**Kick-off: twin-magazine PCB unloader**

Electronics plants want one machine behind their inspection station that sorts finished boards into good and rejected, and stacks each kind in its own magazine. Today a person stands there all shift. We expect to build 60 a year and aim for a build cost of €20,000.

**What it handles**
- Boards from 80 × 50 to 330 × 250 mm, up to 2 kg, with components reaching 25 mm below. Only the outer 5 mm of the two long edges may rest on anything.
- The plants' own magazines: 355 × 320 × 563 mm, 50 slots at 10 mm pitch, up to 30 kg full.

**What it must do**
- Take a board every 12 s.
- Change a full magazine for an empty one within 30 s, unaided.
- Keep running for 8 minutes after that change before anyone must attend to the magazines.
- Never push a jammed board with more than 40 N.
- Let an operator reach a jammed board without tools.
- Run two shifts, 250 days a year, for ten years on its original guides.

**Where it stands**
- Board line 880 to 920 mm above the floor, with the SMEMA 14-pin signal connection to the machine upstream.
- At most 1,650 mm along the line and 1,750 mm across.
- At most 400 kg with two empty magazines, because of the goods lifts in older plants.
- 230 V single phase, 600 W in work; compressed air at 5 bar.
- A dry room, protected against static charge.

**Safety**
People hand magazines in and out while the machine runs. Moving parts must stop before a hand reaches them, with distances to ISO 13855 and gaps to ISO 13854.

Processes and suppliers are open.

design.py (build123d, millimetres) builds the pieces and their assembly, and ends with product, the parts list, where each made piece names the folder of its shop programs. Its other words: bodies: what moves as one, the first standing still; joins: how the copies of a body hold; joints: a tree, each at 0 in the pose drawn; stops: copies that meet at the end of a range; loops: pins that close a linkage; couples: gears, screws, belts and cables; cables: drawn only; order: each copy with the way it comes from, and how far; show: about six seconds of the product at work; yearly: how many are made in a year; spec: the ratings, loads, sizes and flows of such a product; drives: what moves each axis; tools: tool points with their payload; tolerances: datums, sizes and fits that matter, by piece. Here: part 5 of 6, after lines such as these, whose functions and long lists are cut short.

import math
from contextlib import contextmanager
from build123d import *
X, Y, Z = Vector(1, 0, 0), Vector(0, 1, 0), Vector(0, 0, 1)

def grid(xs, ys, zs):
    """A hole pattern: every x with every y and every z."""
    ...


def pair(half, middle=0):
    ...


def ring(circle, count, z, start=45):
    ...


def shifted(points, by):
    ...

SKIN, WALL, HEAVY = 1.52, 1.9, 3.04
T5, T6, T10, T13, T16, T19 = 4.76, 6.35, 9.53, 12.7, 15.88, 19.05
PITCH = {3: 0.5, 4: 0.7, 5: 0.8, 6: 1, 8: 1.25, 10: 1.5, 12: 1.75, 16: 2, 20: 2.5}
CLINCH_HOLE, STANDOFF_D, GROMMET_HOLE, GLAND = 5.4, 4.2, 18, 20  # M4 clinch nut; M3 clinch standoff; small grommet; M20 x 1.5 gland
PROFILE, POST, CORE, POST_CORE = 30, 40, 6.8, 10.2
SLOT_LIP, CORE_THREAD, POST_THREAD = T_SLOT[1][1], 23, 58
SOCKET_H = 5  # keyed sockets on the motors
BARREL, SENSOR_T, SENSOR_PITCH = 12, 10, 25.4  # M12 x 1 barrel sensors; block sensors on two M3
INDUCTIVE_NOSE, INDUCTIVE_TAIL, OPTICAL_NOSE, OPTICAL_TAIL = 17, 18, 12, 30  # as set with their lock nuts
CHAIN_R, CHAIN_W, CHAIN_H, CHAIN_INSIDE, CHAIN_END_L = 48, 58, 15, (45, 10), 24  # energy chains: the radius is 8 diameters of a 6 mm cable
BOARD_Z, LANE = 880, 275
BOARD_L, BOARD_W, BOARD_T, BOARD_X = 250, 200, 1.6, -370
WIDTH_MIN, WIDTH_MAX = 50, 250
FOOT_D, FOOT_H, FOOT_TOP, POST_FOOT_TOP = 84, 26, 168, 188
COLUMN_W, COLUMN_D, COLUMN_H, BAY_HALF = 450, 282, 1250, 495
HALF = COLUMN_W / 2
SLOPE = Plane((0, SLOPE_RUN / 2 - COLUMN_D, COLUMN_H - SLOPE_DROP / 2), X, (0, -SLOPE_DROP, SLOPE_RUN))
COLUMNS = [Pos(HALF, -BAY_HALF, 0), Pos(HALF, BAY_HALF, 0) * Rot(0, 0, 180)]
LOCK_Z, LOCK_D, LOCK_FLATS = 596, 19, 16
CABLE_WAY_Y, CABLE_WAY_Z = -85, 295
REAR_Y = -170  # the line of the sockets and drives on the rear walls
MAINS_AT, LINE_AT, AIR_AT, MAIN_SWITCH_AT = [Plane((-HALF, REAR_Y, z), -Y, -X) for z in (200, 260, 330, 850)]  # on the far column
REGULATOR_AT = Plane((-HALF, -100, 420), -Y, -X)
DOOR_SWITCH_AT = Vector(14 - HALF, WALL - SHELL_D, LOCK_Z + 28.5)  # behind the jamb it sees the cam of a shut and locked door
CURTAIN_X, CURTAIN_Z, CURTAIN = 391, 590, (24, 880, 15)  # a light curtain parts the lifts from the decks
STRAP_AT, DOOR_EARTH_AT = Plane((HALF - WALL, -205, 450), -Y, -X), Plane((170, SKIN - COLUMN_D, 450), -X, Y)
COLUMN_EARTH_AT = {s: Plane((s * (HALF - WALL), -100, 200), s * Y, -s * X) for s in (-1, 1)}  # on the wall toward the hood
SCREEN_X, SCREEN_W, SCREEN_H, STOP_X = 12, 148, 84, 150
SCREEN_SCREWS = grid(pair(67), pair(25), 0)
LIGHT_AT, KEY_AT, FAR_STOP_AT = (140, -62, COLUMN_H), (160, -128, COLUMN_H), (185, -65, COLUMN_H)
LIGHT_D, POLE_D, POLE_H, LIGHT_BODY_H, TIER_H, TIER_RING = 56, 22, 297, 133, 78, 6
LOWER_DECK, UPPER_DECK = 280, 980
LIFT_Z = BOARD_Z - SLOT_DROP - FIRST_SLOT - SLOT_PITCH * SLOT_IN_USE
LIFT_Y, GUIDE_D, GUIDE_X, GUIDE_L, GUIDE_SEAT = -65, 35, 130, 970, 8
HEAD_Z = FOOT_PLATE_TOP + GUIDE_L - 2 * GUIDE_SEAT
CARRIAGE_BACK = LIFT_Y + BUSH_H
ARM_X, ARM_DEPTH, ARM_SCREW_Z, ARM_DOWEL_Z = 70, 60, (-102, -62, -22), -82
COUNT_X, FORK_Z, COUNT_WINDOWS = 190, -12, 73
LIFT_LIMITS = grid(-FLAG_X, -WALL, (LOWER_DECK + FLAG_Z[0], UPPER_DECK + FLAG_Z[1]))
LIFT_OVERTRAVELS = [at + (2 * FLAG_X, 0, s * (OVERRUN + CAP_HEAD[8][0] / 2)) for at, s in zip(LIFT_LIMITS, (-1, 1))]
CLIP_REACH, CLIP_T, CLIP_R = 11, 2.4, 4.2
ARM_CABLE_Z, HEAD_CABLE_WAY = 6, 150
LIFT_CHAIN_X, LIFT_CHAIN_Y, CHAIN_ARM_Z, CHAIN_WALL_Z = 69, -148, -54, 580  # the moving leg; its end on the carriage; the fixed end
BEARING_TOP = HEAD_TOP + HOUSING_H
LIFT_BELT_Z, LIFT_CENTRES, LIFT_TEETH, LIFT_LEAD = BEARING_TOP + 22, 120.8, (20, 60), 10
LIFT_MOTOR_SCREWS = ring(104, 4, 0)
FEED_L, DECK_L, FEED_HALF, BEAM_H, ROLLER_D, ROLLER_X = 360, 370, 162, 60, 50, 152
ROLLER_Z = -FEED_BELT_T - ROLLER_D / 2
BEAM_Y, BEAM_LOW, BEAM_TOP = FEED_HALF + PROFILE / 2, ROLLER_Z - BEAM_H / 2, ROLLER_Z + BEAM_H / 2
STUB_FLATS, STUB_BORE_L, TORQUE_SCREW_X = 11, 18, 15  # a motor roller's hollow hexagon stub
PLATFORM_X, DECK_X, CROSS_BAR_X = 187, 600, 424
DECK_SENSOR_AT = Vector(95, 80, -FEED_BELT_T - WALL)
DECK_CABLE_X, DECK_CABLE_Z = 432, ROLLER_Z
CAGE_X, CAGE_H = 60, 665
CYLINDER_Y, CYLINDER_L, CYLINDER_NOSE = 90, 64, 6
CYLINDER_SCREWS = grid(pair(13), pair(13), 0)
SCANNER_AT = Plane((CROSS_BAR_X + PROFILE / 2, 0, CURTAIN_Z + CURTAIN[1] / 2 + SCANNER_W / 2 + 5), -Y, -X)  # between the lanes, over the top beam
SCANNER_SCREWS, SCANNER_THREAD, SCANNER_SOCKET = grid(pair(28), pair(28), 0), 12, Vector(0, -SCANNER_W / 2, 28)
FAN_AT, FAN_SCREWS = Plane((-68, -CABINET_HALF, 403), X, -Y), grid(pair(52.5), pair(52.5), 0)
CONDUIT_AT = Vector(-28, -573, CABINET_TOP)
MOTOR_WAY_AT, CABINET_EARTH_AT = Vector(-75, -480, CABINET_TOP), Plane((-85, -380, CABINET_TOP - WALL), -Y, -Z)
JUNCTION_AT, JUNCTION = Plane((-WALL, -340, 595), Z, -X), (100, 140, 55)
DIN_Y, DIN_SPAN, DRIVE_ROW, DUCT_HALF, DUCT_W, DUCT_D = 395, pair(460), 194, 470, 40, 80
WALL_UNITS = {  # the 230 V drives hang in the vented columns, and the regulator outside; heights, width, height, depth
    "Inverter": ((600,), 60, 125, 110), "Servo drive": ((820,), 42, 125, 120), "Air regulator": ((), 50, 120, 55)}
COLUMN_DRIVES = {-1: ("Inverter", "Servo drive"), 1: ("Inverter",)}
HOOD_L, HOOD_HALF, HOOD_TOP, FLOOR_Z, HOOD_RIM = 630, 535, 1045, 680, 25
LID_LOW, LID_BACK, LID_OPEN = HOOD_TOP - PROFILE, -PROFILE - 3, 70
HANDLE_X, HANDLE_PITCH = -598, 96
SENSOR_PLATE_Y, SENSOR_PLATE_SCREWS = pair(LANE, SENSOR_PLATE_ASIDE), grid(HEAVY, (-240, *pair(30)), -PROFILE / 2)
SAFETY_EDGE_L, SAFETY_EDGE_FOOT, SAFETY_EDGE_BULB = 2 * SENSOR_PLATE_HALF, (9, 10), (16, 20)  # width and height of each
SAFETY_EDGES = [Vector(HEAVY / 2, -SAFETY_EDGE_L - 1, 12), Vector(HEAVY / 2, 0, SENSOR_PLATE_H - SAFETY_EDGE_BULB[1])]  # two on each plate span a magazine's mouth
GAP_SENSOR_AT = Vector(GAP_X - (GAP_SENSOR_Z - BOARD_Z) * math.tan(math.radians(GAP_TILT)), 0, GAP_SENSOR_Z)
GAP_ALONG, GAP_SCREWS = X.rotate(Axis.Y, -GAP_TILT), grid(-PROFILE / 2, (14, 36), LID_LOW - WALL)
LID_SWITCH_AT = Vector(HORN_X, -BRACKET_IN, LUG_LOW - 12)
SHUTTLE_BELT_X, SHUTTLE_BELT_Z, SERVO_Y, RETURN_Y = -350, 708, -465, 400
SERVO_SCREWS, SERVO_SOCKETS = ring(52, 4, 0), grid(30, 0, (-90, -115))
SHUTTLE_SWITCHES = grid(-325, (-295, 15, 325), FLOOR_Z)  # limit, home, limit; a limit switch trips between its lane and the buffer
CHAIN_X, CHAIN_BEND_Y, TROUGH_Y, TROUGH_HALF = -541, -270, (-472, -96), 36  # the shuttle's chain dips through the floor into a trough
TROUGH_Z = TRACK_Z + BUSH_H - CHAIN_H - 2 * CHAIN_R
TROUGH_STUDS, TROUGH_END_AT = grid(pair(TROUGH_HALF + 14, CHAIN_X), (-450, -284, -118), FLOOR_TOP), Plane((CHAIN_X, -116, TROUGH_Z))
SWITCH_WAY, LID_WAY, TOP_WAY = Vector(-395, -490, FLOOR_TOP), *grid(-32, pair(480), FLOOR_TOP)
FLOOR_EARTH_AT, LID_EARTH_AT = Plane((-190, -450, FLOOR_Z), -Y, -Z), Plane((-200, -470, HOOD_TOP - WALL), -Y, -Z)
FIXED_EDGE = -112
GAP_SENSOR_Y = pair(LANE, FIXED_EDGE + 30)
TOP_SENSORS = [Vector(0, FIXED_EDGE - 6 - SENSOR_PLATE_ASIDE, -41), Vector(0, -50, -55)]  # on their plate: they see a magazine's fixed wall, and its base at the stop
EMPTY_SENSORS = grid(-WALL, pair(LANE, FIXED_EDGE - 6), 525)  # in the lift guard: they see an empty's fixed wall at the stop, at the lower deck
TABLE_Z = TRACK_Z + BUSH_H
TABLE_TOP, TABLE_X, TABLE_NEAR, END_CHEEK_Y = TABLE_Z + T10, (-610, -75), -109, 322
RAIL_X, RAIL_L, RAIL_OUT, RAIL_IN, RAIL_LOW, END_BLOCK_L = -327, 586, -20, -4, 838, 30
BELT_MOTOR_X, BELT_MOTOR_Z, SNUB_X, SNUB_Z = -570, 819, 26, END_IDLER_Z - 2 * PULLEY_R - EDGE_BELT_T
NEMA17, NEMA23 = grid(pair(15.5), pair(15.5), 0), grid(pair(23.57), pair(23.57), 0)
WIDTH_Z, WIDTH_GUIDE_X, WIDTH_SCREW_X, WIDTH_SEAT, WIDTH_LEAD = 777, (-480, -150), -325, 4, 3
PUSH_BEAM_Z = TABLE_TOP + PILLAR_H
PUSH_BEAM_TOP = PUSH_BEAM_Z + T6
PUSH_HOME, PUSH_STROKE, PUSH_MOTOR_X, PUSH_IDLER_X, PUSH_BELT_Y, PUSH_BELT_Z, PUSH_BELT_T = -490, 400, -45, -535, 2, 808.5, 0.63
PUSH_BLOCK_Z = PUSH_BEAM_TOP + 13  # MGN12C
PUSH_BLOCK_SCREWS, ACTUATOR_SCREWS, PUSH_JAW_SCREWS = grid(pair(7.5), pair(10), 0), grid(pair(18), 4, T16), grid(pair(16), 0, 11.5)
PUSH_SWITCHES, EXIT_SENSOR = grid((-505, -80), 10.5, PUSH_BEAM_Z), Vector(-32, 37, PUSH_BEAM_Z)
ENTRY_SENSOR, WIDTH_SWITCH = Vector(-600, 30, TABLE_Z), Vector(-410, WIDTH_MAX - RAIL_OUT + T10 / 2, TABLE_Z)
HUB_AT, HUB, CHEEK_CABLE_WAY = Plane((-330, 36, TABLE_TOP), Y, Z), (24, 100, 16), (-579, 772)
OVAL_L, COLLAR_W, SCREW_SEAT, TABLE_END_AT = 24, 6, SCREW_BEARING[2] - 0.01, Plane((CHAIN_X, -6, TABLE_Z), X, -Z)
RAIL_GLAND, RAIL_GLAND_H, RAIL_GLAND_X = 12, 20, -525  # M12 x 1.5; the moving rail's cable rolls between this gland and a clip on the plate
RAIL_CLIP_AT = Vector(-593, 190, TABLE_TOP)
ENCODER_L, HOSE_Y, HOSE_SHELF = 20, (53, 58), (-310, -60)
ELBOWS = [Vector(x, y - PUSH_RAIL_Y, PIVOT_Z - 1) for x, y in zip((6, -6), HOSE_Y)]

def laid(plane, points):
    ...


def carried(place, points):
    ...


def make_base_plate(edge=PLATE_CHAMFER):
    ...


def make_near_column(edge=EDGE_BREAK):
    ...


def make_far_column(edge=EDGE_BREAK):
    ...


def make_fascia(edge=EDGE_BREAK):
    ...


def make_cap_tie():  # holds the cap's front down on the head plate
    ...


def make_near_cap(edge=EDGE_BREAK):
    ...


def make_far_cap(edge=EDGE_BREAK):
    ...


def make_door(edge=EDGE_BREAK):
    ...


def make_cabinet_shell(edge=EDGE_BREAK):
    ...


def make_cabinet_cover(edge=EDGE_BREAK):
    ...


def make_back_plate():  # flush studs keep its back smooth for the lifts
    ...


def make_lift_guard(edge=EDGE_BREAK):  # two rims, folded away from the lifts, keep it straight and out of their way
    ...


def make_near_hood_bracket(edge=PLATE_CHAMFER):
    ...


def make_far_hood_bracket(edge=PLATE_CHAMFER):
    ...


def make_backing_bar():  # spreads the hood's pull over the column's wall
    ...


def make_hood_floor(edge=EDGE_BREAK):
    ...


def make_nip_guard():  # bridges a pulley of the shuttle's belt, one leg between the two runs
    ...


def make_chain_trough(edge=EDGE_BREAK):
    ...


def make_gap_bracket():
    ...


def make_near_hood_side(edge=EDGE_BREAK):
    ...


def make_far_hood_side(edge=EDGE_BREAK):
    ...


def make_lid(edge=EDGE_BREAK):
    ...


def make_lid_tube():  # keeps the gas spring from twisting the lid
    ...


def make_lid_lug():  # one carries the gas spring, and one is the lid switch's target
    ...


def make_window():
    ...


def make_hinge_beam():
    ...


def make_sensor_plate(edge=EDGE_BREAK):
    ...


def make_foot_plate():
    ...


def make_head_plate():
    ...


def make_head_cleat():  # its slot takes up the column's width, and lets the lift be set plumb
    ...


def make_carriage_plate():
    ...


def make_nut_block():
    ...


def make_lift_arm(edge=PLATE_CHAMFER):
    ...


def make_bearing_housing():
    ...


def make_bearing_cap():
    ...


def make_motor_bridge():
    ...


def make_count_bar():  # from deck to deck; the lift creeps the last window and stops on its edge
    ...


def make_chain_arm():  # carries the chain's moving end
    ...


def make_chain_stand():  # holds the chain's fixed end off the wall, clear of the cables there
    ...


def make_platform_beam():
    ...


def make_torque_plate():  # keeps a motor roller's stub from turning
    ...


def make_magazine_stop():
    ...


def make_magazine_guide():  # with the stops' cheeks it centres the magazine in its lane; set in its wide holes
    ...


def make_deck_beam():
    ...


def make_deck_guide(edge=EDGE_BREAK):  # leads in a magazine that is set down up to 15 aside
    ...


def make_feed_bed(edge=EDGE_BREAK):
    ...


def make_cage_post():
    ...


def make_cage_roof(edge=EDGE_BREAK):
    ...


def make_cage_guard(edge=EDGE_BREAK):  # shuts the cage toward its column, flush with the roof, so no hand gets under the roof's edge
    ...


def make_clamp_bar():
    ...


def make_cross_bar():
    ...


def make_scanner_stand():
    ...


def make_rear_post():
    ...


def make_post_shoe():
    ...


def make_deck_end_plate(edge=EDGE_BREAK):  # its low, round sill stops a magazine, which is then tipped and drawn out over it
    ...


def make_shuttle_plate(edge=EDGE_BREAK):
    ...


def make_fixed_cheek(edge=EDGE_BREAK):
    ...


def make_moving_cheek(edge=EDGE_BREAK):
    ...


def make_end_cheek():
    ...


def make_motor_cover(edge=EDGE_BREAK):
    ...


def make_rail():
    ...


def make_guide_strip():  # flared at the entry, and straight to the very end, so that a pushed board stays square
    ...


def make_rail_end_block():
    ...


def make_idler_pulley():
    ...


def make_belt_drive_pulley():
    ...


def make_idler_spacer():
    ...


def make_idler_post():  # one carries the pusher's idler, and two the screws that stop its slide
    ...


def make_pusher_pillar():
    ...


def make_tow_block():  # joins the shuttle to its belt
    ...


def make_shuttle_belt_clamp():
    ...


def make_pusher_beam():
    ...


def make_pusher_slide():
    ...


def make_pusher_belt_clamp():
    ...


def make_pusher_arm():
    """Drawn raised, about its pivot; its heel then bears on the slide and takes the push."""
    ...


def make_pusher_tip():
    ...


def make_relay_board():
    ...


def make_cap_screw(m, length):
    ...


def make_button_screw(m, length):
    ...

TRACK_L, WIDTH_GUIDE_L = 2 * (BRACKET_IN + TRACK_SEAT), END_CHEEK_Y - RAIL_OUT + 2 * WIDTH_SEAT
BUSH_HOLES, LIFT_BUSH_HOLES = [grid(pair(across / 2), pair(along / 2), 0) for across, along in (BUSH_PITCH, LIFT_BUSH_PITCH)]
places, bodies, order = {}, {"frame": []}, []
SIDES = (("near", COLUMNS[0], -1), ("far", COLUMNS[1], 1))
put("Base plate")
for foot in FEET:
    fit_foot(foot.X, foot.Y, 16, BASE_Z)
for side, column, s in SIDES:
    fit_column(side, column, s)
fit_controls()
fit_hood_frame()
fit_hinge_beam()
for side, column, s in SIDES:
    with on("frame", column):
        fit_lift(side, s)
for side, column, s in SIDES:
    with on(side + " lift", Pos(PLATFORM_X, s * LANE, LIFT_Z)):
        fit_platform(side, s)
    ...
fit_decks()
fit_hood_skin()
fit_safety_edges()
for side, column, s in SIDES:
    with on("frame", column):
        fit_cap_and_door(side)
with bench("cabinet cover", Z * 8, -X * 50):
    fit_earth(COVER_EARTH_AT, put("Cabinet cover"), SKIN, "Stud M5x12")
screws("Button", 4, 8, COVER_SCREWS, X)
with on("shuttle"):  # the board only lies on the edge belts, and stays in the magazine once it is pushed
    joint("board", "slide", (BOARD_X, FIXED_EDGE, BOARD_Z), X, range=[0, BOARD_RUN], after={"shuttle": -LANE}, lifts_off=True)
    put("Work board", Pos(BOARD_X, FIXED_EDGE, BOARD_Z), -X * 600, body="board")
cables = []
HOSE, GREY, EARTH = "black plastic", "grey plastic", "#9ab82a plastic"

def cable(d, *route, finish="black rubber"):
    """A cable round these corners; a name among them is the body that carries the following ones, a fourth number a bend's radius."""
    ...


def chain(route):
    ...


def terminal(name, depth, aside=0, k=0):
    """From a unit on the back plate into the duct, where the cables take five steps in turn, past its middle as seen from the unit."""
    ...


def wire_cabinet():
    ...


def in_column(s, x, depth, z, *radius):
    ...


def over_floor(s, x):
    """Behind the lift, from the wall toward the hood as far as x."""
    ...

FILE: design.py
def to_drive(s, name, x):
    """Up beside a drive on the rear wall, and into its lower face."""
    low = WALL_UNITS[name][0][0] - WALL_UNITS[name][2] / 2
    return [in_column(s, x, 215, low - 75), in_column(s, x, -REAR_Y, low - 35), in_column(s, x, -REAR_Y, low)]

def wire_column(side, column, s):
    def at(*place):
        return in_column(s, *place)

    def entry(x, *unit):
        """Along the duct and through the grommet, as far as x."""
        start = terminal(*unit)
        depth = 8 * (len(cables) // 5 % 4) - 12 - CABLE_WAY_Y
        return [*start, at(start[1].X, depth, start[1].Z), at(x, depth, start[1].Z)]

    def behind(depth, *unit):
        """On along the side wall, to behind the lift."""
        way = entry(30, *unit)
        return [*way, at(30, depth, way[-1][2])]

    def to_rear(x, *unit):
        return [*behind(215, *unit), *over_floor(s, x)]

    def to_cap(k, z, unit, *ends):
        x, depth = HALF - HEAD_CABLE_WAY, HEAD_CABLE_WAY + 7 * k - 10
        cable(5, *behind(depth + 52, *unit), at(30, depth + 52, 960), at(x, depth, HEAD_Z - 30), at(x, depth, z), *carried(column, ends), finish=GREY)

    def loop(depth, fixed, moving):
        """In the chain, from this far above the middle of its fixed end to this height over the belts."""
        x, bottom = HALF - LIFT_CHAIN_X, LIFT_Z / 2 + 12
        return [at(x - 2 * CHAIN_R, depth, CHAIN_WALL_Z + fixed), at(x - 2 * CHAIN_R, depth, bottom, CHAIN_R),
                at(x, depth, bottom, CHAIN_R), side + " lift", at(x, depth, LIFT_Z + moving)]

    def to_lift(k, z, *unit):
        depth, riser = 7 * (k - 2) - LIFT_CHAIN_Y, 76 + 7 * k
        way = entry(14, *unit)
        return [*way, (*way[-1][:2], 380), at(14, riser, 460), at(14, riser, CHAIN_WALL_Z + 100), *loop(depth, 100, z)]

    def socket(seat, depth):
        return carried(column, laid(seat, grid(0, 0, (-80, -depth))))

    def lug(face, lead):
        return carried(column, laid(face, grid(0, (-lead, -21), 3)))

    plc, motor, arm = -s * 20, LIFT_CENTRES - LIFT_Y + 50, HALF - ARM_X
    for k, name in enumerate(COLUMN_DRIVES[s]):  # supply, control, torque off
        for d, x, unit in ((7, 350, ("Contactor", 66 - 8 * k, 0, 1)), (5, 368, ("PLC", 40, 3 * plc)), (4, 382, ("Safety relay", 26 + 5 * k))):
            cable(d, *to_rear(x + 8 * k, *unit), *to_drive(s, name, x + 8 * k), finish=GREY)
    low = to_drive(s, "Inverter", 420)[-1][2]
    cable(7, at(420, -REAR_Y, low), at(420, -REAR_Y, low - 50), at(420, motor, low - 50), at(420, motor, 1036), at(HALF + 26, motor, 1036))
    cable(4, *entry(14, "Terminal row", 15, plc), at(14, 100, 260), *lug(COLUMN_EARTH_AT[s], 40), finish=EARTH)
    cable(4, *lug(STRAP_AT, 110)[::-1], side + " door", *lug(DOOR_EARTH_AT, 110), finish=EARTH)
    if s < 0:
        screen, stop = laid(SLOPE, [(SCREEN_X - 59, 0, -15), (STOP_X - 15, 0, -28)])
        to_cap(0, 1195, ("PLC", 66, plc), Vector(LIGHT_AT) - Z * 55, Vector(LIGHT_AT) + Z * POLE_H)
        for k, unit, drop in ((1, ("PLC", 60, plc), 28), (4, ("Safety relay", 62), 20)):
            to_cap(k, COLUMN_H - drop, unit, *shifted(grid((-70, -15), 0, -drop), KEY_AT))
        to_cap(2, stop.Z, ("Safety relay", 68), (80, -155, stop.Z), stop - X * 35, stop)
        to_cap(3, screen.Z, ("PLC", 54, plc), (-HEAD_CABLE_WAY, screen.Y, screen.Z), screen)
    else:
        to_cap(0, 1160, ("Safety relay", 68), Vector(FAR_STOP_AT) - Z * 90, Vector(FAR_STOP_AT) - Z * (40 + WALL))
        for seat, d, unit, finish in ((AIR_AT, 8, ("Valve manifold", 34, -37), HOSE), (LINE_AT, 6, ("Relay board", 17, -20), GREY)):
            cable(d, *to_rear(300, *unit), at(300, -REAR_Y, seat.origin.Z), socket(seat, 16)[1], finish=finish)
        bend, contacts = socket(MAIN_SWITCH_AT, 40 + WALL)
        for way, depth, dz in (([socket(MAINS_AT, 16)[1], at(320, -REAR_Y, MAINS_AT.origin.Z)], -REAR_Y, -9), (to_rear(305, "Breaker", 30), 215, 9)):
            cable(8, *way, at(way[-1][0], depth, contacts.Z + dz), bend + Z * dz, contacts + Z * dz)
        _, w, _, depth = WALL_UNITS["Air regulator"]
        port = laid(REGULATOR_AT, grid((w / 2, REGULATOR_AT.origin.Y - REAR_Y), 16, depth - 12))
        cable(8, *carried(column, port + laid(AIR_AT, grid(0, 0, (depth - 12, 8)))), finish=HOSE)
    x, y, z = carried(column, [DOOR_SWITCH_AT + (0, SENSOR_T / 2, 16.5)])[0]
    way = behind(225, "Safety relay", 54) if s < 0 else to_rear(x, "Safety relay", 54)
    cable(4, *way, (*way[-1][:2], z + 30), (x, y, z + 30), (x, y, z))
    for k, (level, over) in enumerate(zip(carried(column, LIFT_LIMITS), carried(column, LIFT_OVERTRAVELS))):
        z = level.Z - 40
        way = entry(30 - 16 * k, "PLC", 48 - 6 * k, plc)
        cable(4, *way, (*way[-1][:2], z), *[at(40, 60, z)] * k, at(30 + 10 * k, 5, z), at(level.X, 5, z), at(level.X, 5, level.Z - 10))
        x = 408 + 6 * k
        cable(4, at(x, 150, low), at(x, 150, low - 40), at(x, 100, low - 40), at(x, 100, z), at(x, 9.5, z), at(over.X, 9.5, z), at(over.X, 9.5, over.Z - 10))
    chain(lambda aside: loop(aside - LIFT_CHAIN_Y, -CHAIN_END_L / 2, CHAIN_ARM_Z - CHAIN_END_L / 2))
    cable(6, *to_lift(0, FORK_Z, "PLC", 36, plc), *carried(column, grid((s * ARM_X, s * 150), CARRIAGE_BACK - CLIP_R, LIFT_Z + FORK_Z)))
    stub, roller, z = LANE + FEED_HALF - STUB_BORE_L - BAY_HALF, PLATFORM_X + ROLLER_X, LIFT_Z + ARM_CABLE_Z
    cable(6, *to_lift(1, ARM_CABLE_Z, "Roller controller", 27, plc), at(arm + 3, 90, z), at(arm + 3, -20, z), at(roller - 30, -20, z),
          at(roller - 25, -5, LIFT_Z + ROLLER_Z + 15), at(roller, -5, LIFT_Z + ROLLER_Z), at(roller, stub, LIFT_Z + ROLLER_Z))
    post, cylinder, middle = PLATFORM_X - CAGE_X + 18, LANE + CYLINDER_Y - BAY_HALF, LIFT_Z + BEAM_TOP + CAGE_H - CYLINDER_L / 2
    for k, (unit, finish) in enumerate(((("Valve manifold", 42, -s * 37), HOSE), (("PLC extension", 40, plc), GREY), (("Valve manifold", 50, -s * 37), HOSE)), -1):
        x, depth, port, dz = arm - 4.3 + 2.7 * abs(k), LANE + BEAM_Y - BAY_HALF + 5 * k, middle + 24 * k, 3.6 * k  # two hoses, and the reeds' cable between them
        cable(4, *to_lift(3 + k, ARM_CABLE_Z + dz, *unit), at(x, 90, z + dz), at(x, -14 + 5 * k, z + dz), at(x, -14 + 5 * k, z + 50),
              at(post, depth, z + 120), at(post, depth, port), at(post, cylinder, port), at(PLATFORM_X - 16.25 - 3.5 * abs(k), cylinder, port), finish=finish)
        cable(4, side + " lift", *grid(PLATFORM_X, pair(CYLINDER_Y - 19.75, s * LANE), port), finish=finish)
    for k, level in enumerate((LOWER_DECK, UPPER_DECK)):
        def to_deck(dx, dz, out, *unit):
            """Through the grommet, and this far out."""
            x, z = DECK_CABLE_X + dx, level + DECK_CABLE_Z + dz
            return [*to_rear(380, *unit), at(x, 110, 150), at(x, 110, z), at(x, -out, z)]

        x, z, under = DECK_X - ROLLER_X, level + ROLLER_Z, level + BEAM_LOW - 7
        cable(5, *to_deck(2, 2.5, 4, "Roller controller", 20 + 7 * k, 2 * plc), at(x, -24, z), at(x, stub, z))
        sensor = DECK_SENSOR_AT + (DECK_X - 16.5, s * LANE, level - SENSOR_T / 2)
        cable(4, *to_deck(1, -3.5, 20, "PLC", 50 + 7 * k, 2 * plc), at(DECK_X, -20, under), (DECK_X, sensor.Y, under), (DECK_X, sensor.Y, sensor.Z), sensor)
        if k == 0:
            cable(4, *to_deck(-3.5, 0, 20, "Safety relay", 46), at(DECK_CABLE_X - 3.5, -10, z + 45), at(CURTAIN_X + CURTAIN[0] / 2, -10, z + 45))


def out_of_cabinet(k, z, x, level):
    """From the duct up through the cabinet's top, to this height."""
    way = MOTOR_WAY_AT + (8 - 8 * (k // 3), -8 * (k % 3), 0)
    return [(x, way.Y - 20, level), *grid(way.X, way.Y, (440, z))]


def to_hood(k, z, *unit):
    start = terminal(*unit)
    return [*start, *out_of_cabinet(k, z, start[1].X, start[1].Z)]


def wire_hood():
    x, front = CONDUIT_AT.X, JUNCTION_AT.origin.X - JUNCTION[2]
    (near, far), top = pair(JUNCTION[1] / 2, JUNCTION_AT.origin.Y), JUNCTION_AT.origin.Z + JUNCTION[0] / 2
    cable(16, (x, -430, DIN_Y), (x, CONDUIT_AT.Y - 6, DIN_Y), (x, CONDUIT_AT.Y - 6, 523, 48), (x, -490, 523), (x, -440, 560), (x, near, 560))
    for k, (socket, y, z) in enumerate(shifted(SERVO_SOCKETS, (SHUTTLE_BELT_X + SOCKET_H, SERVO_Y, FLOOR_Z))):
        x, depth, level = 398 + 8 * k, 22 - CABLE_WAY_Y, CABLE_WAY_Z + 8 * k - 4
        inside = [in_column(-1, -80, depth, level), in_column(-1, 38, depth, level), in_column(-1, 38, 215, level), *over_floor(-1, x), *to_drive(-1, "Servo drive", x)]
        cable(7 - k, *inside[::-1], *out_of_cabinet(6 + k, z, -80, level), *grid((-250, socket), y, z))
    cable(4, *to_hood(8, FLOOR_Z - 3, "Terminal row", 26, 40), *laid(FLOOR_EARTH_AT, grid(0, (-50, -21), 3)), finish=EARTH)
    (x, y, _), bond = LID_WAY - X * 2, laid(LID_EARTH_AT, grid(0, (-90, -21), 3))
    cable(4, *to_hood(9, 660, "Terminal row", 15, 40), *grid(x, y, (660, 990)), *grid(x - 32, y, (990, 920)), "lid", (bond[0].X, bond[0].Y, 920), *bond, finish=EARTH)
    for k, switch in enumerate(SHUTTLE_SWITCHES):
        z = top - 15 - 6 * k
        cable(4, (front, SHUTTLE_SWITCHES[0].Y, z), *[(switch.X, SHUTTLE_SWITCHES[0].Y, z)] * (k > 0), (switch.X, switch.Y, z), switch - Z * INDUCTIVE_TAIL)
    for k, y in enumerate(GAP_SENSOR_Y):
        spot, sensor = LID_WAY + (3, 5 * k - 2.5, 0), GAP_SENSOR_AT + Y * (y - SENSOR_T / 2)
        lead, end = [sensor - GAP_ALONG * reach for reach in (45 + 5 * k, 16.5)]
        cable(4, *grid(spot.X, (near, spot.Y), top - 16 - 5 * k), (spot.X, spot.Y, lead.Z), (lead.X, spot.Y + 50, lead.Z), lead, end)
    (x, y, _), switch = SWITCH_WAY, LID_SWITCH_AT + (-16.5, 4, 0)
    cable(4, *grid((front, x), near + 20, top - 22), *grid(x, y, (top - 22, 700)), *grid(x, switch.Y, (725, switch.Z)), switch)
    for k, spot in enumerate(shifted(ring(6, 4, 0), TOP_WAY)):
        middle, x = SENSOR_PLATE_Y[k // 2], -33 - 4.5 * k
        wall, lower = shifted(TOP_SENSORS, (-SENSOR_T / 2, middle, HOOD_TOP))
        way = [*grid(spot.X, (far, spot.Y), top - 16 - 5 * k), spot + Z * 200, (x, spot.Y, LID_LOW - 10)]
        if k % 2:  # past the gap bracket, and back into the sensor's free end
            cable(4, *way, *grid((x, wall.X), wall.Y - 40, wall.Z), wall - Y * 16.5)
        else:
            cable(4, *way, (x, lower.Y + 80, LID_LOW - 10), lower + Y * 40, lower + Y * 16.5)


def wire_shuttle():
    def at(x, y, z, *radius):
        return (x, y + FIXED_EDGE, z, *radius)

    def rolled(x, start, end):
        """In the chain, from this far before the middle of its fixed end to this far past the middle of its moving one."""
        return [(x, TROUGH_END_AT.origin.Y + start, lying), *[(x, CHAIN_BEND_Y - CHAIN_R, z, CHAIN_R) for z in (lying, hanging)],
                "shuttle", at(x, TABLE_END_AT.origin.Y + end, hanging)]

    def loop(k, z):
        """From a driver or valve along under the floor, through the chain, and up through the shuttle's plate."""
        x, y = CHAIN_X + 6.3 * (k - 3), -40 - 7 * k
        if k == 4:
            start = [(-45, JUNCTION_AT.origin.Y + JUNCTION[1] / 2, lying)]
        else:
            start = to_hood(k, lying, "Stepper driver", 34, 0, k) if k < 4 else to_hood(k - 1, lying, "Valve manifold", 2 + 8 * k, 17)
        way = rolled(x, y - TROUGH_END_AT.origin.Y, riser - TABLE_END_AT.origin.Y)
        return [*start, (Vector(start[-1]).X, y, lying), *way, at(x, riser, z)]

    def to_moving_rail():
        """On under the plate, up through its opening to the clip, round a rolling bend into the gland, and back to the cheek's cable way."""
        way, leg, clipped = loop(0, z)[:-1], RAIL_CLIP_AT.X + CLIP_REACH, TABLE_TOP + CLIP_R
        under, radius, back = way[-1][0], math.hypot(RAIL_GLAND_X - leg, z - clipped) / 2, (RAIL_GLAND_X - x) / 2
        bend = (BOARD_W + WIDTH_MAX) / 2 - RAIL_OUT + T10 + RAIL_GLAND_H + radius  # it travels half as far as the rail
        return [*way, at(under, 107, hanging), at(under, 132, clipped), at(under, 150, clipped), at(leg, 176, clipped),
                at(leg, bend, clipped, radius), at(RAIL_GLAND_X, bend, z, radius),
                "width", *[at(side, BOARD_W - RAIL_OUT - back, z, back) for side in (RAIL_GLAND_X, x)]]

    def along(y):
        return [at(-505, y, z), at(-490, y, high)]

    lying, hanging, riser = TROUGH_Z + CHAIN_H / 2, TABLE_Z - CHAIN_H / 2, 25
    chain(lambda aside: rolled(CHAIN_X + aside, -CHAIN_END_L / 2, -CHAIN_END_L / 2))
    (x, z), high = CHEEK_CABLE_WAY, TABLE_TOP + 14
    hub, motor, moving = pair(HUB[1] / 2, HUB_AT.origin.X), BELT_MOTOR_Z - 21 - SOCKET_H, BOARD_W + 55
    cable(6, *to_moving_rail(), at(x, moving, z), at(x, moving, motor))
    cable(6, *loop(1, z), at(x - 4, -5, z), at(x - 4, -55, z), at(x, -55, motor))
    cable(6, *loop(2, z), at(x + 6, -5, z), at(x + 6, -55, z), at(WIDTH_SCREW_X - 28.2 - SOCKET_H, -55, z))
    cable(6, *loop(3, z), *along(54), at(PUSH_MOTOR_X, 54, high), at(PUSH_MOTOR_X, PUSH_BELT_Y + 21 + SOCKET_H, high))
    cable(6, *loop(4, z), *along(47), at(hub[0] - 30, 43, high - 2), at(hub[0], 43, high - 2))
    for k, (y, elbow) in enumerate(zip(HOSE_Y, shifted(ELBOWS, (PUSH_HOME + 3.5, 0, PUSH_BLOCK_Z)))):
        shelf, bend = PUSH_BEAM_TOP + 2, HOSE_SHELF[0] + 55
        cable(4, *loop(5 + k, z), *along(y + 8), at(-420, y + 8, high), at(-370, y, shelf), at(HOSE_SHELF[0], y, shelf), "pusher",
              at(bend, y, shelf, 19), at(bend, y, elbow.Z, 19), at(elbow.X, y, elbow.Z), finish=HOSE)
    x, y, _ = ENTRY_SENSOR
    low, flat = TABLE_Z - OPTICAL_TAIL - 14, TABLE_TOP + 6
    cable(4, "shuttle", at(x, y, TABLE_Z - OPTICAL_TAIL), at(x, y, low), at(x + 12, y + 30, low), at(x + 12, y + 30, high), at(-440, 60, high), at(hub[0] - 20, 37, flat), at(hub[0], 37, flat))
    x, y, _ = WIDTH_SWITCH
    cable(4, "shuttle", at(x, y, TABLE_Z - INDUCTIVE_TAIL), at(x, y, low), at(x, 200, low), at(x, 200, flat), at(x, 32, flat), at(hub[0], 32, flat))
    for (x, y, _), end, s in zip(PUSH_SWITCHES, hub, (-1, 1)):
        cable(4, "shuttle", at(x, y, PUSH_BEAM_Z - INDUCTIVE_TAIL), at(x, y, flat), at(x - s * 20, 27, flat), at(end, 27, flat))
    x, y, _ = EXIT_SENSOR
    tail = PUSH_BEAM_Z - OPTICAL_TAIL
    cable(4, "shuttle", at(x, y, tail), at(x, y, tail - 22), at(x - 28, y, tail - 22), at(x - 28, y, high), at(hub[1], y, high))


def wire_mains_earth():
    """The protective conductor, 2.5 mm2, runs unbroken from the terminal row to the inlet's earth pin."""
    start, pin = terminal("Terminal row", 26), carried(COLUMNS[1], laid(MAINS_AT, [(0, -8, -16)]))[0]
    x, _, level = start[1]
    inside = [in_column(1, x, -CABLE_WAY_Y, level), in_column(1, 38, -CABLE_WAY_Y, level), in_column(1, 38, 215, level), *over_floor(1, 335)]
    cable(4, *start, *inside, (inside[-1][0], pin.Y, pin.Z), pin, finish=EARTH)


def wire_scanner():
    start, socket = terminal("Safety relay", 40), SCANNER_AT.from_local_coords(SCANNER_SOCKET - Y * SOCKET_H)
    x, _, level = start[1]
    inside = [in_column(-1, x, -CABLE_WAY_Y, level), in_column(-1, 38, -CABLE_WAY_Y, level), in_column(-1, 38, 215, level), *over_floor(-1, 380)]
    x, z, on_bar = DECK_CABLE_X - 3.5, UPPER_DECK + DECK_CABLE_Z, UPPER_DECK + BEAM_LOW + 2.5
    through = [in_column(-1, *at) for at in ((x, 110, 150), (x, 110, z), (x, -20, z), (socket.X, -20, on_bar))]
    cable(4, *start, *inside, *through, (socket.X, socket.Y, on_bar), socket)


def wire_safety_edges():
    """From the junction box through all four; the last one holds the end resistor."""
    edges = [at + (1, y, HOOD_TOP + 6) for y in SENSOR_PLATE_Y for at in SAFETY_EDGES]
    starts, ends = [shifted(edges, Y * half) for half in pair(SAFETY_EDGE_L / 2)]
    spot, box, lead = LID_WAY - (1, 4, 0), JUNCTION_AT.origin + (0, -JUNCTION[1] / 2, JUNCTION[0] / 2 - 26), starts[0] - Y * 13
    cable(3, *grid(spot.X, (box.Y, spot.Y), box.Z), spot + Z * 240, (lead.X, lead.Y, LID_LOW - 20), lead, starts[0])
    for end, upper in zip(ends[::2], edges[1::2]):
        cable(3, *grid(-7, (end.Y, end.Y + 20), end.Z), (-7, end.Y + 20, upper.Z - 6))
    near, far = ends[1], starts[2]
    cable(3, near, near + Y * 25, *grid(near.X, (near.Y + 45, far.Y - 45), HOOD_TOP - PROFILE / 2), far - Y * 25, far)


def wire_empty_sensors():
    """Along the lift guard, and up into the junction box."""
    for at, s in zip(EMPTY_SENSORS, (1, -1)):
        x, y = at.X - SENSOR_T / 2, JUNCTION_AT.origin.Y + 30 - 10 * s
        cable(4, (x, y, JUNCTION_AT.origin.Z - JUNCTION[0] / 2), (x, y, at.Z), (x, at.Y + s * 16.5, at.Z))


wire_cabinet()
for side, column, s in SIDES:
    wire_column(side, column, s)
wire_hood()
wire_shuttle()
wire_mains_earth()
wire_scanner()
wire_safety_edges()
wire_empty_sensors()


# Pieces

WHITE, BLACK, ANODISED = "#f1f0ec paint", "black paint", "aluminium"
DC01, S235, AL, EXTRUDED = "steel DC01", "mild steel S235", "aluminium 6061-T6", "aluminium 6063-T6"
MADE = [
    (S235, WHITE, ["Base plate", "Lid lug", "Lid tube"]),
    (DC01, WHITE, ["Near column", "Far column", "Fascia", "Near cap", "Far cap", "Door", "Cabinet shell", "Cabinet cover", "Lift guard",
                   "Hood floor", "Near hood side", "Far hood side", "Lid", "Motor cover", "Chain trough", "Cage guard"]),
    (DC01, BLACK, ["Sensor plate", "Deck end plate", "Gap bracket"]),
    (S235, BLACK, ["Post shoe", "Scanner stand"]),
    (DC01, "zinc steel", ["Motor bridge", "Bearing cap", "Nip guard", "Head cleat", "Chain arm", "Chain stand"]),
    (S235, "zinc steel", ["Backing bar", "Torque plate"]),
    ("galvanised steel DX51D", "zinc steel", ["Back plate"]),
    ("stainless steel 304", "stainless steel", ["Count bar", "Feed bed", "Magazine stop", "Magazine guide", "Deck guide"]),
    ("stainless steel 303", "stainless steel", ["Idler spacer", "Idler post"]),
    ("steel C45", "blackened steel", ["Bearing housing"]),
    (AL, ANODISED, ["Foot plate", "Head plate", "Carriage plate", "Nut block", "Lift arm", "Shuttle plate",
                    "Moving cheek", "End cheek", "Idler pulley", "Belt drive pulley", "Pusher pillar", "Tow block",
                    "Shuttle belt clamp", "Pusher beam", "Pusher slide", "Pusher belt clamp", "Pusher arm", "Cap tie"]),
    (AL, WHITE, ["Near hood bracket", "Far hood bracket", "Cage roof", "Fixed cheek"]),
    (AL, "black anodised aluminium", ["Rail end block", "Clamp bar"]),
    (EXTRUDED, ANODISED, ["Hinge beam", "Platform beam", "Deck beam", "Cage post", "Cross bar", "Rear post"]),
    (EXTRUDED, "dark grey anodised aluminium", ["Rail"]),
    ("acetal (POM) ESD", "black plastic", ["Pusher tip"]),  # ESD: static-dissipative grades
    ("acetal (POM) ESD", "#6b7876 plastic", ["Guide strip"]),
    ("acrylic ESD", "clear", ["Window"]),
    ("FR4", "green plastic", ["Relay board"])]


def threads(male, d, points, way, length, pitch=None):
    return [{"male": male, "d": d, "pitch": pitch or PITCH[d], "from": list(Vector(p)), "to": list(Vector(p) + way * length)} for p in points]


def ends_tapped(m, low, high, depth):
    return threads(False, m, [Z * low], Z, depth) + threads(False, m, [Z * high], -Z, depth)


def unit(name, material, finish, grams, cut=None, **more):
    return {"bought": name, "material": material, "finish": finish, "grams": grams, **({"threads": cut} if cut else {}), **more}


O = [Vector()]
PANEL_THREAD, PANEL_NUT = threads(True, 22, O, -Z, 16, 1.5), threads(False, 22, O, -Z, 16, 1.5)
BARREL_THREAD = threads(True, BARREL, O, Z, OPTICAL_NOSE, 1)
FOOT_16, FOOT_12 = "levelling foot M16 x 140, base 84, 800 kg", "levelling foot M12 x 160, base 84, 500 kg"
BALL_SCREW = "ball screw and nut 25 x 10, thread 966 long, 29 kN"
LIFT_MOTOR = "three-phase brake motor 90 W, 230 V, 1350 rpm, 0.65 N m, spring brake 1 N m"
SERVO = "AC servo motor 400 W with encoder and planetary gearbox 3:1, 3.6 N m"
STEPPER = "closed-loop NEMA stepper motor 17 with encoder, 42 x 68 over all, D shaft 5, 0.55 N m, 24 V 2 A"
WIDTH_DRIVE = "NEMA stepper motor 23 with encoder, 76 over all, 1.2 N m, 24 V 2.8 A, with lead screw Tr12 x 3 and nut"
PUSH_GUIDE = "profile rail and carriage miniature 12, standard, 450 long, 2.84 kN"
SWING = "miniature rotary air actuator, 0.3 N m at 5 bar, adjustable end stops"
MOTOR_ROLLER = "geared motor roller 50 x 324, 24 V 20 W, 2.5 N m, with Hall encoder, cable through an 11 mm hexagon stub, other end tapped M8"
IDLER_ROLLER = "conveyor roller 50 x 324 on ball bearings, axle tapped M8"
CYLINDER = "compact air cylinder 25 x 25, inside thread M6, with reed switches"
GAS_SPRING = "gas spring with eyes 6/15, stroke 130, 160 N"
RETURN = "idler pulley HTD 5M, 20 teeth, 15 mm belt, on ball bearings and axle"
PUSH_IDLER = "flanged idler pulley GT2, 36 teeth, 6 mm belt, on a ball bearing, bore 5"
THRUST = "angular contact ball bearing pair 7204 DB, 20 x 47 x 28, 21 kN"
LID_HINGE, DOOR_HINGE = "die-cast butt hinge 64 x 54", "weld-on hinge 11 x 70 with loose pin"
LOCK, SCREEN, FAN = "cam lock 19 x 33, cam 74", "touch screen 5 inch, 24 V 5 W", "mains axial fan 120 x 120 x 38, 230 V 20 W, 160 m3/h"
STOP, SWITCH = "emergency stop button for a 22 mm hole, mushroom 40, short contact block 2 NC", "control switch 22 mm, off, on and spring-return reset, 2 NO, 24 V"
MAIN_SWITCH = "main switch for a 22 mm hole, two poles, 230 V 20 A, handle for a padlock"
CURTAIN_SET = "slim safety light curtain, type 4, resolution 14, 880 high, 24 V"
SCANNER = "safety laser scanner 80 x 80 x 80, type 3, 270 degrees, scan plane 50 over its base, resolution 30 to 1.8 m, 70 ms, 24 V 6 W"
SAFETY_EDGE = "clip-on pressure-sensitive safety edge 16 x 30 x 180 for 3 mm sheet, switches at 3 mm, 12 mm overtravel, a lead at each end, 24 V"
MAGAZINE = "PCB magazine 355 x 320 x 563, 50 slots"
LIGHT, DUCT = "LED tower light 56 mm, three colours, on a pole, 24 V 4 W", "slotted wiring duct 40 x 80 with cover"

pieces = {name: {"folder": name.lower().replace(" ", "_"), "material": material, "finish": finish} for material, finish, names in MADE for name in names}
STANDARD = {"Cap": "ISO4762", "Button": "ISO7380", "Set": "ISO4026"}
pieces |= {name: {"bought": f"{STANDARD[name.split()[0]]} {name.split()[2]}"} for name in places if " screw M" in name}
for name, size in (("Idler bearing", 625), ("Width bearing", 608), ("Foot bearing", 6004)):  # the idlers' bearings with C3 clearance
    pieces |= {f"{name} {part} ring": {"bought": f"BEARING {size}"} for part in ("inner", "outer")}
pieces |= {
    "Thin nut M16": {"bought": "ISO4035 M16"},
    "Thin nut M12": {"bought": "ISO4035 M12"},
    "Nut M5": {"bought": "ISO4032 M5"},
    "Dowel": {"bought": "ISO2338 5x20"},
    "Press stud": {"bought": "STUD M5x30", "finish": WHITE},
    "Window stud": {"bought": "STUD M4x12", "finish": WHITE},
    "Stud M3x18": {"bought": "STUD M3x18"},
    "Stud M4x10": {"bought": "STUD M4x10"},
    "Stud M4x12": {"bought": "STUD M4x12", "finish": WHITE},
    "Bed stud": unit("hardened self-clinching stud M3 x 18 for stainless sheet", "stainless steel", "stainless steel", 1, threads(True, 3, [Z * 3], Z, 15)),
    "Stud M5x12": {"bought": "STUD M5x12", "finish": WHITE},  # white studs are coated with their sheet, on the head only
    "Standoff": {"bought": "STANDOFF M3x12"},
    "Clinch nut": {"bought": "CLINCH M4"},
    "Washer M4": {"bought": "ISO7089 M4"},
    "Washer M5": {"bought": "ISO7089 M5"},
    "Washer M6": {"bought": "ISO7089 M6"},
    "Washer M8": {"bought": "ISO7089 M8"},
    "Thick washer M6": unit("thick washer DIN 7349 6.4 x 17 x 3", "steel", "zinc steel", 4.6),
    "Lock nut M3": {"bought": "ISO10511 M3"},
    "Lock nut M4": {"bought": "ISO10511 M4"},
    "Lock nut M5": {"bought": "ISO7040 M5"},
    "Toothed washer": unit("toothed lock washer DIN 6798 A 5.3", "spring steel", "zinc steel", 0.3),
    "Earth stud": {"bought": "STUD M5x12"},
    "Ring terminal": unit("crimp ring terminal for M5, earth wire 2.5 mm2", "copper", "nickel", 1.5),
    "Stop collar": unit("shaft collar 12 x 22 x 6, tapped M3", "steel", "blackened steel", 12, threads(False, 3, [(6, 0, COLLAR_W / 2)], X, 5)),
    "Slot nut M4": unit("T-slot nut, slot 8, M4", "steel", "zinc steel", 9, threads(False, 4, [-Z * SLOT_LIP], -Z, 5.5)),
    "Slot nut M6": unit("T-slot nut, slot 8, M6", "steel", "zinc steel", 9, threads(False, 6, [-Z * SLOT_LIP], -Z, 5.5)),
    "Shoulder screw": unit("shoulder screw ISO 7379 8 x 16, M6, with locking patch", "steel", "blackened steel", 13, threads(True, 6, O, -Z, 9)),
    "Width circlip": unit("shaft circlip DIN 471 8 x 0.8, groove 7.6 x 0.9", "spring steel", "blackened spring steel", 0.24, flexible=True),
    "Key 4x4": unit("parallel key DIN 6885 A 4 x 4 x 20", "steel", "steel", 2.4),
    "Key 5x5": unit("parallel key DIN 6885 A 5 x 5 x 20", "steel", "steel", 3.7),
    "Lock nut": unit("self-locking shaft nut KM4, M20 x 1", "steel", "steel", 19, threads(False, 20, O, Z, 6, 1)),
    "Panel nut": unit("panel nut M22 x 1.5", "brass", "nickel", 8, threads(False, 22, O, Z, 5, 1.5)),
    "Beam cap": unit("profile end cap 30 x 30", "PA6", "black plastic", 3),
    "Post cap": unit("profile end cap 40 x 40", "PA6", "black plastic", 8),
    "Foot pad": unit(FOOT_16, "PA6-GF30", "black plastic", 90),
    "Foot stud": unit(FOOT_16, "steel", "zinc steel", 230, threads(True, 16, [Z * FOOT_TOP], -Z, 130)),
    "Post foot pad": unit(FOOT_12, "PA6-GF30", "black plastic", 90),
    "Post foot stud": unit(FOOT_12, "steel", "zinc steel", 150, threads(True, 12, [Z * POST_FOOT_TOP], -Z, 150)),
    "Buffer": unit("rubber buffer 20 x 15, stud M6", "rubber NR", "black rubber", 12, threads(True, 6, O, -Z, 10)),
    "Lift shaft": unit("hardened chromed shaft 35 h6 x 970, ends tapped M10", "steel", "chrome", 7300, ends_tapped(10, 0, GUIDE_L, 25)),
    "Shuttle shaft": unit("hardened chromed shaft 25 h6 x 1039, ends tapped M8", "steel", "chrome", 3980, ends_tapped(8, 0, TRACK_L, 20)),
    "Width shaft": unit("hardened chromed shaft 12 h6 x 363, ends tapped M6", "steel", "chrome", 315, ends_tapped(6, 0, WIDTH_GUIDE_L, 15)),
    "Ball bush block": unit("housed linear ball bush 25, block 76 x 67 x 51.5, 980 N", "aluminium", "aluminium", 600, threads(False, 8, BUSH_HOLES, Z, 18)),
    "Lift bush block": unit("housed linear ball bush 35, block 90 x 80 x 68, 1670 N", "aluminium", "aluminium", 1100, threads(False, 8, LIFT_BUSH_HOLES, Z, 18)),
    "Chain end": unit("energy chain, inside 45 x 10, radius 48: an end link with strain relief and half of the links", "PA6-GF30", "black plastic", 110),
    "Width bush": unit("linear ball bush 12 x 21 x 30, oval flange, 410 N", "steel", "steel", 60),
    "Ball screw": unit(BALL_SCREW, "bearing steel", "bright steel", 3650, threads(True, 20, [Z * BEARING_TOP], Z, 12, 1)),
    "Ball nut": unit(BALL_SCREW, "bearing steel", "grey steel", 572),
    "Thrust bearing inner ring": unit(THRUST, "bearing steel", "steel", 80),
    "Thrust bearing outer ring": unit(THRUST, "bearing steel", "steel", 140),
    "Lift motor": unit(LIFT_MOTOR, "aluminium", "dark grey paint", 2800, threads(False, 6, LIFT_MOTOR_SCREWS, -Z, 14)),
    "Lift rotor": unit(LIFT_MOTOR, "steel", "steel", 1100),
    "Screw pulley": unit("timing pulley HTD 5M, 60 teeth, 15 mm belt, bore 15, keyway, hub 27", "aluminium", "aluminium", 370, threads(False, 5, [(0, 7.5, 15)], Y, 6)),
    "Motor pulley": unit("timing pulley HTD 5M, 20 teeth, 15 mm belt, bore 12, keyway", "aluminium", "aluminium", 42, threads(False, 5, [(0, 6, 15)], Y, 6)),
    "Lift belt": unit("timing belt HTD 5M, 15 wide, endless, 450 long", "rubber CR", "black rubber", 26),
    "Shuttle servo": unit(SERVO, "aluminium", "black paint", 1900, threads(False, 5, SERVO_SCREWS, -Z, 11)),
    "Shuttle servo output": unit(SERVO, "steel", "steel", 120),
    "Return axle": unit(RETURN, "steel", "zinc steel", 110, threads(False, 8, O, Z, 14.5)),
    "Return pulley": unit(RETURN, "aluminium", "aluminium", 45),
    "Shuttle belt": unit("timing belt HTD 5M, 15 wide, endless, 1830 long", "rubber CR", "black rubber", 105),
    "Stepper": unit(STEPPER, "laminated steel", "black paint", 290, threads(False, 3, NEMA17, -Z, 6)),
    "Stepper rotor": unit(STEPPER, "steel", "steel", 100),
    "Width motor": unit(WIDTH_DRIVE, "laminated steel", "black paint", 520),
    "Width screw": unit(WIDTH_DRIVE, "steel", "bright steel", 500),
    "Width nut": unit(WIDTH_DRIVE, "bronze", "bronze", 80),
    "Edge belt": unit("antistatic elastic flat belt 6 x 1, endless, 1300 long", "rubber NBR", "black rubber", 10),
    "Pusher rail": unit(PUSH_GUIDE, "steel", "steel", 290),
    "Pusher carriage": unit(PUSH_GUIDE, "steel", "steel", 34, threads(False, 3, shifted(PUSH_BLOCK_SCREWS, Z * 13), -Z, 4)),
    "Pusher pulley": unit("timing pulley GT2, 36 teeth, 6 mm belt, bore 5", "aluminium", "aluminium", 13, threads(False, 3, [(2.5, 0, -8.5)], X, 5.5)),
    "Pusher idler": unit(PUSH_IDLER, "aluminium", "aluminium", 9),
    "Pusher idler inner ring": unit(PUSH_IDLER, "bearing steel", "steel", 1.5),

    "Pusher belt": unit("timing belt GT2, 6 wide, endless, 1052 long", "rubber CR", "black rubber", 9),
    "Swing actuator": unit(SWING, "aluminium", "aluminium", 55),
    "Swing shaft": unit(SWING, "steel", "steel", 20),
    "Motor roller axle": unit(MOTOR_ROLLER, "steel", "steel", 950, threads(False, 8, [-Z * FEED_HALF], Z, 18)),
    "Motor roller tube": unit(MOTOR_ROLLER, "steel", "zinc steel", 650),
    "Idler roller axle": unit(IDLER_ROLLER, "steel", "steel", 480, ends_tapped(8, -FEED_HALF, FEED_HALF, 18)),
    "Idler roller tube": unit(IDLER_ROLLER, "steel", "zinc steel", 620),
    "Feed belt": unit("antistatic elastic flat belt 25 x 1.5 with a gliding back, 735 long, welded endless in place", "TPE", "black rubber", 35),
    "Clamp cylinder": unit(CYLINDER, "aluminium", "aluminium", 183, threads(False, 5, CYLINDER_SCREWS, -Z, 10)),
    "Clamp rod": unit(CYLINDER, "stainless steel", "stainless steel", 33, threads(False, 6, O, Z, 12)),
    "Gas spring tube": unit(GAS_SPRING, "steel", "black paint", 90),
    "Gas spring rod": unit(GAS_SPRING, "steel", "chrome", 55),
    "Beam leaf": unit(LID_HINGE, "zinc", "black paint", 65),
    "Lid leaf": unit(LID_HINGE, "zinc", "black paint", 60),
    "Lid handle": unit("bow handle, 96 centres, tapped M4", "stainless steel", "stainless steel", 70, threads(False, 4, grid(0, pair(HANDLE_PITCH / 2), 0), Z, 9)),
    "Column knuckle": unit(DOOR_HINGE, S235, WHITE, 35),
    "Door knuckle": unit(DOOR_HINGE, S235, WHITE, 28),
    "Door hinge pin": unit(DOOR_HINGE, "steel", "zinc steel", 15),
    "Door pull": unit("snap-in flush pull 44 x 120", "ABS", "black plastic", 18),
    "Lock body": unit(LOCK, "zinc", "black paint", 55, threads(True, LOCK_D, O, -Z, 33, 1)),
    "Lock ring nut": unit(LOCK, "steel", "zinc steel", 6, threads(False, LOCK_D, O, Z, 4, 1)),
    "Lock cam": unit(LOCK, "steel", "zinc steel", 45),
    "Screen": unit(SCREEN, "ABS", "#9ea3ab plastic", 260, threads(False, 4, SCREEN_SCREWS, Z, 5.5)),
    "Screen glass": unit(SCREEN, "glass", "#c3cbdc plastic", 15),
    "Stop button disc": unit(STOP, "PA6", "#f0d020 plastic", 20, PANEL_THREAD),
    "Stop button collar": unit(STOP, "PA6", "#d8d8d4 plastic", 15, PANEL_THREAD),
    "Stop mushroom": unit(STOP, "PA6", "#d8232a plastic", 15),
    "Stop contacts": unit(STOP, "PA6", "black plastic", 35, PANEL_NUT),
    "Power switch": unit(SWITCH, "PA6", "black plastic", 25, PANEL_THREAD),
    "Switch contacts": unit(SWITCH, "PA6", "black plastic", 30, PANEL_NUT),
    "Main switch": unit(MAIN_SWITCH, "PA6 V0", "#d8232a plastic", 60, PANEL_THREAD),
    "Main contacts": unit(MAIN_SWITCH, "PA6 V0", "black plastic", 50, PANEL_NUT),
    "Light pole": unit(LIGHT, "aluminium", "#e6e6ea paint", 190),
    "Light body": unit(LIGHT, "ABS", "#cfcbc6 plastic", 150),
    "Green lens": unit(LIGHT, "PC", "#1f9a4a plastic", 50),
    "Amber lens": unit(LIGHT, "PC", "#f07a28 plastic", 50),
    "Red lens": unit(LIGHT, "PC", "#d0262c plastic", 50),
    "Light ring": unit(LIGHT, "ABS", "#e6e6e2 plastic", 10),
    "Fan": unit(FAN, "aluminium", "black paint", 420, threads(False, 4, FAN_SCREWS, -Z, 10)),
    "Fan rotor": unit(FAN, "PBT-GF30", "black plastic", 110),
    "Fan guard": unit("wire finger guard for a 120 mm fan", "steel", "chrome", 40),
    "Conduit grommet": unit("rubber grommet for a 32 mm hole", "rubber EPDM", "black rubber", 4),
    "Column grommet": unit("rubber grommet for a 64 mm hole", "rubber EPDM", "black rubber", 9),
    "Deck grommet": unit("rubber grommet for an 18 mm hole", "rubber EPDM", "black rubber", 2),
    "Floor grommet": unit("rubber grommet for an 18 mm hole in a 3 mm panel", "rubber EPDM", "black rubber", 2),
    "Cable bush": unit("nylon cable bush (grommet) for a 9 mm hole, 30 long", "PA6", "black plastic", 1),
    "Cable gland": unit("cable gland M20 x 1.5 with a four-hole insert", "PA6", "grey plastic", 12, threads(True, GLAND, O, -Z, 9, 1.5)),
    "Rail gland": unit("cable gland M12 x 1.5 for cables of 3.5 to 7 mm", "PA6", "grey plastic", 4, threads(True, RAIL_GLAND, O, -Z, 8, 1.5)),
    "Cable clip": unit("nylon P-clip for a 6 mm cable", "PA6", "black plastic", 1),
    "Junction box": unit("sensor distribution box 140 x 100 x 55 with a terminal block, 24 V", "PC V0", "grey plastic", 380),
    "Sensor hub": unit("sensor distribution box, six M8 sockets, 24 V", "PBT", "black plastic", 70),
    "Mains inlet": unit("round mains inlet, 2 poles and earth, 250 V 10 A", "PA6 V0", "black plastic", 25, PANEL_THREAD),
    "Air inlet": unit("bulkhead push-in fitting for 8 mm hose", "brass", "nickel", 45, PANEL_THREAD),
    "Line socket": unit("round 14-pin SMEMA socket, CPC shell size 17, square flange", "PA6 V0", "black plastic", 20),
    "Proximity switch": unit("inductive proximity switch M12, short body, 4 mm on all metals, 24 V, with lock nut", "brass", "nickel", 30, BARREL_THREAD),
    "Home switch": unit("inductive home switch M12, short body, 4 mm on all metals, 24 V, with lock nut", "brass", "nickel", 30, BARREL_THREAD),
    "Board sensor": unit("diffuse photo sensor M12, 150 mm, 24 V, with lock nut", "brass", "nickel", 30, BARREL_THREAD),
    "Magazine sensor": unit("diffuse photo sensor 33 x 20 x 10, 30 mm, 24 V", "PBT", "black plastic", 12),
    "Gap sensor": unit("laser photo sensor 33 x 20 x 10 with background suppression, 20 to 150 mm, 24 V", "PBT", "black plastic", 12),
    "Photo sensor": unit("diffuse photo sensor 33 x 20 x 10, 24 V", "PBT", "black plastic", 12),
    "Limit switch": unit("flat inductive limit switch 33 x 20 x 10, 5 mm, 24 V", "PBT", "#e0b020 plastic", 12),
    "Overtravel switch": unit("flat inductive limit switch 33 x 20 x 10, 5 mm, normally closed, 24 V", "PBT", "#e0b020 plastic", 12),
    "Lid switch": unit("inductive safety switch, 4 mm, two channels, 24 V", "PBT", "black plastic", 14),
    "Door switch": unit("inductive safety switch, 4 mm from its end, two channels, 24 V", "PBT", "black plastic", 14),
    "Curtain sender": unit(CURTAIN_SET, "aluminium", "aluminium", 380),
    "Curtain receiver": unit(CURTAIN_SET, "aluminium", "aluminium", 380),
    "Safety scanner": unit(SCANNER, "aluminium", "grey paint", 700, threads(False, 5, SCANNER_SCREWS, Z, SCANNER_THREAD)),
    "Safety edge": unit(SAFETY_EDGE, "TPE", "grey plastic", 40),
    "Count fork": unit("two-channel optical fork encoder, 24 V", "PBT", "black plastic", 18),
    "DIN rail": unit("DIN rail TH35-7.5 x 920", "steel", "zinc steel", 310),
    "Duct": unit(DUCT, "PVC", "grey plastic", 330),
    "Duct cover": unit(DUCT, "PVC", "grey plastic", 130),
    "Breaker": unit("two-pole circuit breaker C10, 230 V 10 A", "PA6 V0", "white plastic", 220),
    "Contactor": unit("contactor 230 V 12 A with mirror contact, coil 24 V", "PA6 V0", "dark grey plastic", 350),
    "Safety relay": unit("configurable safety relay, seven two-channel inputs and one for safety edges, two zones, feedback and reset, 24 V", "PA6 V0", "#f0d020 plastic", 300),
    "Power supply": unit("DIN rail power supply 230 V to 24 V 10 A", "aluminium", "aluminium", 1000),
    "Motor supply": unit("DIN rail power supply 230 V to 24 V 20 A", "aluminium", "aluminium", 1500),
    "Fuse module": unit("electronic fuse module, six branches of 1 to 10 A, 24 V", "PA6 V0", "grey plastic", 160),
    "PLC": unit("PLC, 36 inputs, 24 outputs, six pulse axes, 24 V", "ABS V0", "dark grey plastic", 650),
    "PLC extension": unit("PLC extension, 16 inputs, 16 outputs, 24 V", "ABS V0", "dark grey plastic", 250),
    "Terminal row": unit("row of DIN rail terminal blocks with earth terminals, 24 A", "PA6 V0", "grey plastic", 180),
    "Inverter": unit("frequency inverter 0.2 kW, 230 V 1.6 A, with brake output, limit inputs and safe torque off", "ABS V0", "dark grey plastic", 600),
    "Servo drive": unit("servo drive 400 W, 230 V 2.8 A, with safe torque off", "ABS V0", "black plastic", 900),
    "Stepper driver": unit("closed-loop stepper driver 24 V 4 A", "aluminium", "black paint", 250),
    "Roller controller": unit("motor roller controller, six channels, 24 V 2 A each", "ABS V0", "#3060a0 plastic", 320),
    "Mains filter": unit("mains filter 250 V 10 A", "steel", "zinc steel", 280),
    "Valve manifold": unit("manifold with three 5/2 solenoid valves and a dump valve, 24 V", "aluminium", "aluminium", 620),
    "Air regulator": unit("air filter regulator G1/4 with lockable shut-off valve, 0.5 to 8 bar", "aluminium", "grey paint", 300),
    "Magazine plate": unit(MAGAZINE, "aluminium", "#b9bbbd paint", 1200, prop=True),
    "Magazine wall": unit(MAGAZINE, "aluminium", "#b9bbbd paint", 1550, prop=True),
    "Work board": unit("assembled circuit board 250 x 200", "FR4", "#1d6b3c plastic", 180, prop=True)}

if __name__ == "__main__":
    def copies(name, shape):
        return [place * shape for place in places[name]]

    assembly = Compound(children=[
        *copies("Base plate", make_base_plate()),  # Base plate
        *copies("Lid lug", make_lid_lug()),  # Lid lug
        *copies("Lid tube", make_lid_tube()),  # Lid tube
        *copies("Near column", make_near_column()),  # Near column
        *copies("Far column", make_far_column()),  # Far column
        *copies("Fascia", make_fascia()),  # Fascia
        *copies("Near cap", make_near_cap()),  # Near cap
        *copies("Far cap", make_far_cap()),  # Far cap
        *copies("Door", make_door()),  # Door
        *copies("Cabinet shell", make_cabinet_shell()),  # Cabinet shell
        *copies("Cabinet cover", make_cabinet_cover()),  # Cabinet cover
        *copies("Lift guard", make_lift_guard()),  # Lift guard
        *copies("Hood floor", make_hood_floor()),  # Hood floor
        *copies("Near hood side", make_near_hood_side()),  # Near hood side
        *copies("Far hood side", make_far_hood_side()),  # Far hood side
        *copies("Lid", make_lid()),  # Lid
        *copies("Motor cover", make_motor_cover()),  # Motor cover
        *copies("Sensor plate", make_sensor_plate()),  # Sensor plate
        *copies("Deck end plate", make_deck_end_plate()),  # Deck end plate
        *copies("Post shoe", make_post_shoe()),  # Post shoe
        *copies("Motor bridge", make_motor_bridge()),  # Motor bridge
        *copies("Bearing cap", make_bearing_cap()),  # Bearing cap
        *copies("Nip guard", make_nip_guard()),  # Nip guard
        *copies("Head cleat", make_head_cleat()),  # Head cleat
        *copies("Chain arm", make_chain_arm()),  # Chain arm
        *copies("Chain stand", make_chain_stand()),  # Chain stand
        *copies("Chain trough", make_chain_trough()),  # Chain trough
        *copies("Gap bracket", make_gap_bracket()),  # Gap bracket
        *copies("Torque plate", make_torque_plate()),  # Torque plate
        *copies("Deck guide", make_deck_guide()),  # Deck guide
        *copies("Backing bar", make_backing_bar()),  # Backing bar
        *copies("Back plate", make_back_plate()),  # Back plate
        *copies("Count bar", make_count_bar()),  # Count bar
        *copies("Feed bed", make_feed_bed()),  # Feed bed
        *copies("Magazine stop", make_magazine_stop()),  # Magazine stop
        *copies("Magazine guide", make_magazine_guide()),  # Magazine guide
        *copies("Idler spacer", make_idler_spacer()),  # Idler spacer
        *copies("Idler post", make_idler_post()),  # Idler post
        *copies("Bearing housing", make_bearing_housing()),  # Bearing housing
        *copies("Foot plate", make_foot_plate()),  # Foot plate
        *copies("Head plate", make_head_plate()),  # Head plate
        *copies("Carriage plate", make_carriage_plate()),  # Carriage plate
        *copies("Nut block", make_nut_block()),  # Nut block
        *copies("Lift arm", make_lift_arm()),  # Lift arm
        *copies("Shuttle plate", make_shuttle_plate()),  # Shuttle plate
        *copies("Fixed cheek", make_fixed_cheek()),  # Fixed cheek
        *copies("Moving cheek", make_moving_cheek()),  # Moving cheek
        *copies("End cheek", make_end_cheek()),  # End cheek
        *copies("Idler pulley", make_idler_pulley()),  # Idler pulley
        *copies("Belt drive pulley", make_belt_drive_pulley()),  # Belt drive pulley
        *copies("Pusher pillar", make_pusher_pillar()),  # Pusher pillar
        *copies("Tow block", make_tow_block()),  # Tow block
        *copies("Shuttle belt clamp", make_shuttle_belt_clamp()),  # Shuttle belt clamp
        *copies("Pusher beam", make_pusher_beam()),  # Pusher beam
        *copies("Pusher slide", make_pusher_slide()),  # Pusher slide
        *copies("Pusher belt clamp", make_pusher_belt_clamp()),  # Pusher belt clamp
        *copies("Pusher arm", make_pusher_arm()),  # Pusher arm
        *copies("Cap tie", make_cap_tie()),  # Cap tie
        *copies("Near hood bracket", make_near_hood_bracket()),  # Near hood bracket
        *copies("Far hood bracket", make_far_hood_bracket()),  # Far hood bracket
        *copies("Cage roof", make_cage_roof()),  # Cage roof
        *copies("Cage guard", make_cage_guard()),  # Cage guard
        *copies("Scanner stand", make_scanner_stand()),  # Scanner stand
        *copies("Rail end block", make_rail_end_block()),  # Rail end block
        *copies("Clamp bar", make_clamp_bar()),  # Clamp bar
        *copies("Hinge beam", make_hinge_beam()),  # Hinge beam
        *copies("Platform beam", make_platform_beam()),  # Platform beam
        *copies("Deck beam", make_deck_beam()),  # Deck beam
        *copies("Cage post", make_cage_post()),  # Cage post
        *copies("Cross bar", make_cross_bar()),  # Cross bar
        *copies("Rear post", make_rear_post()),  # Rear post
        *copies("Rail", make_rail()),  # Rail
        *copies("Pusher tip", make_pusher_tip()),  # Pusher tip
        *copies("Guide strip", make_guide_strip()),  # Guide strip
        *copies("Window", make_window()),  # Window
        *copies("Relay board", make_relay_board()),  # Relay board
        *copies("Cap screw M6x12", make_cap_screw(6, 12)),  # Cap screw M6x12
        *copies("Cap screw M3x6", make_cap_screw(3, 6)),  # Cap screw M3x6
        *copies("Button screw M4x12", make_button_screw(4, 12)),  # Button screw M4x12
        *copies("Button screw M4x8", make_button_screw(4, 8)),  # Button screw M4x8
        *copies("Cap screw M5x12 with thread lock", make_cap_screw(5, 12)),  # Cap screw M5x12 with thread lock
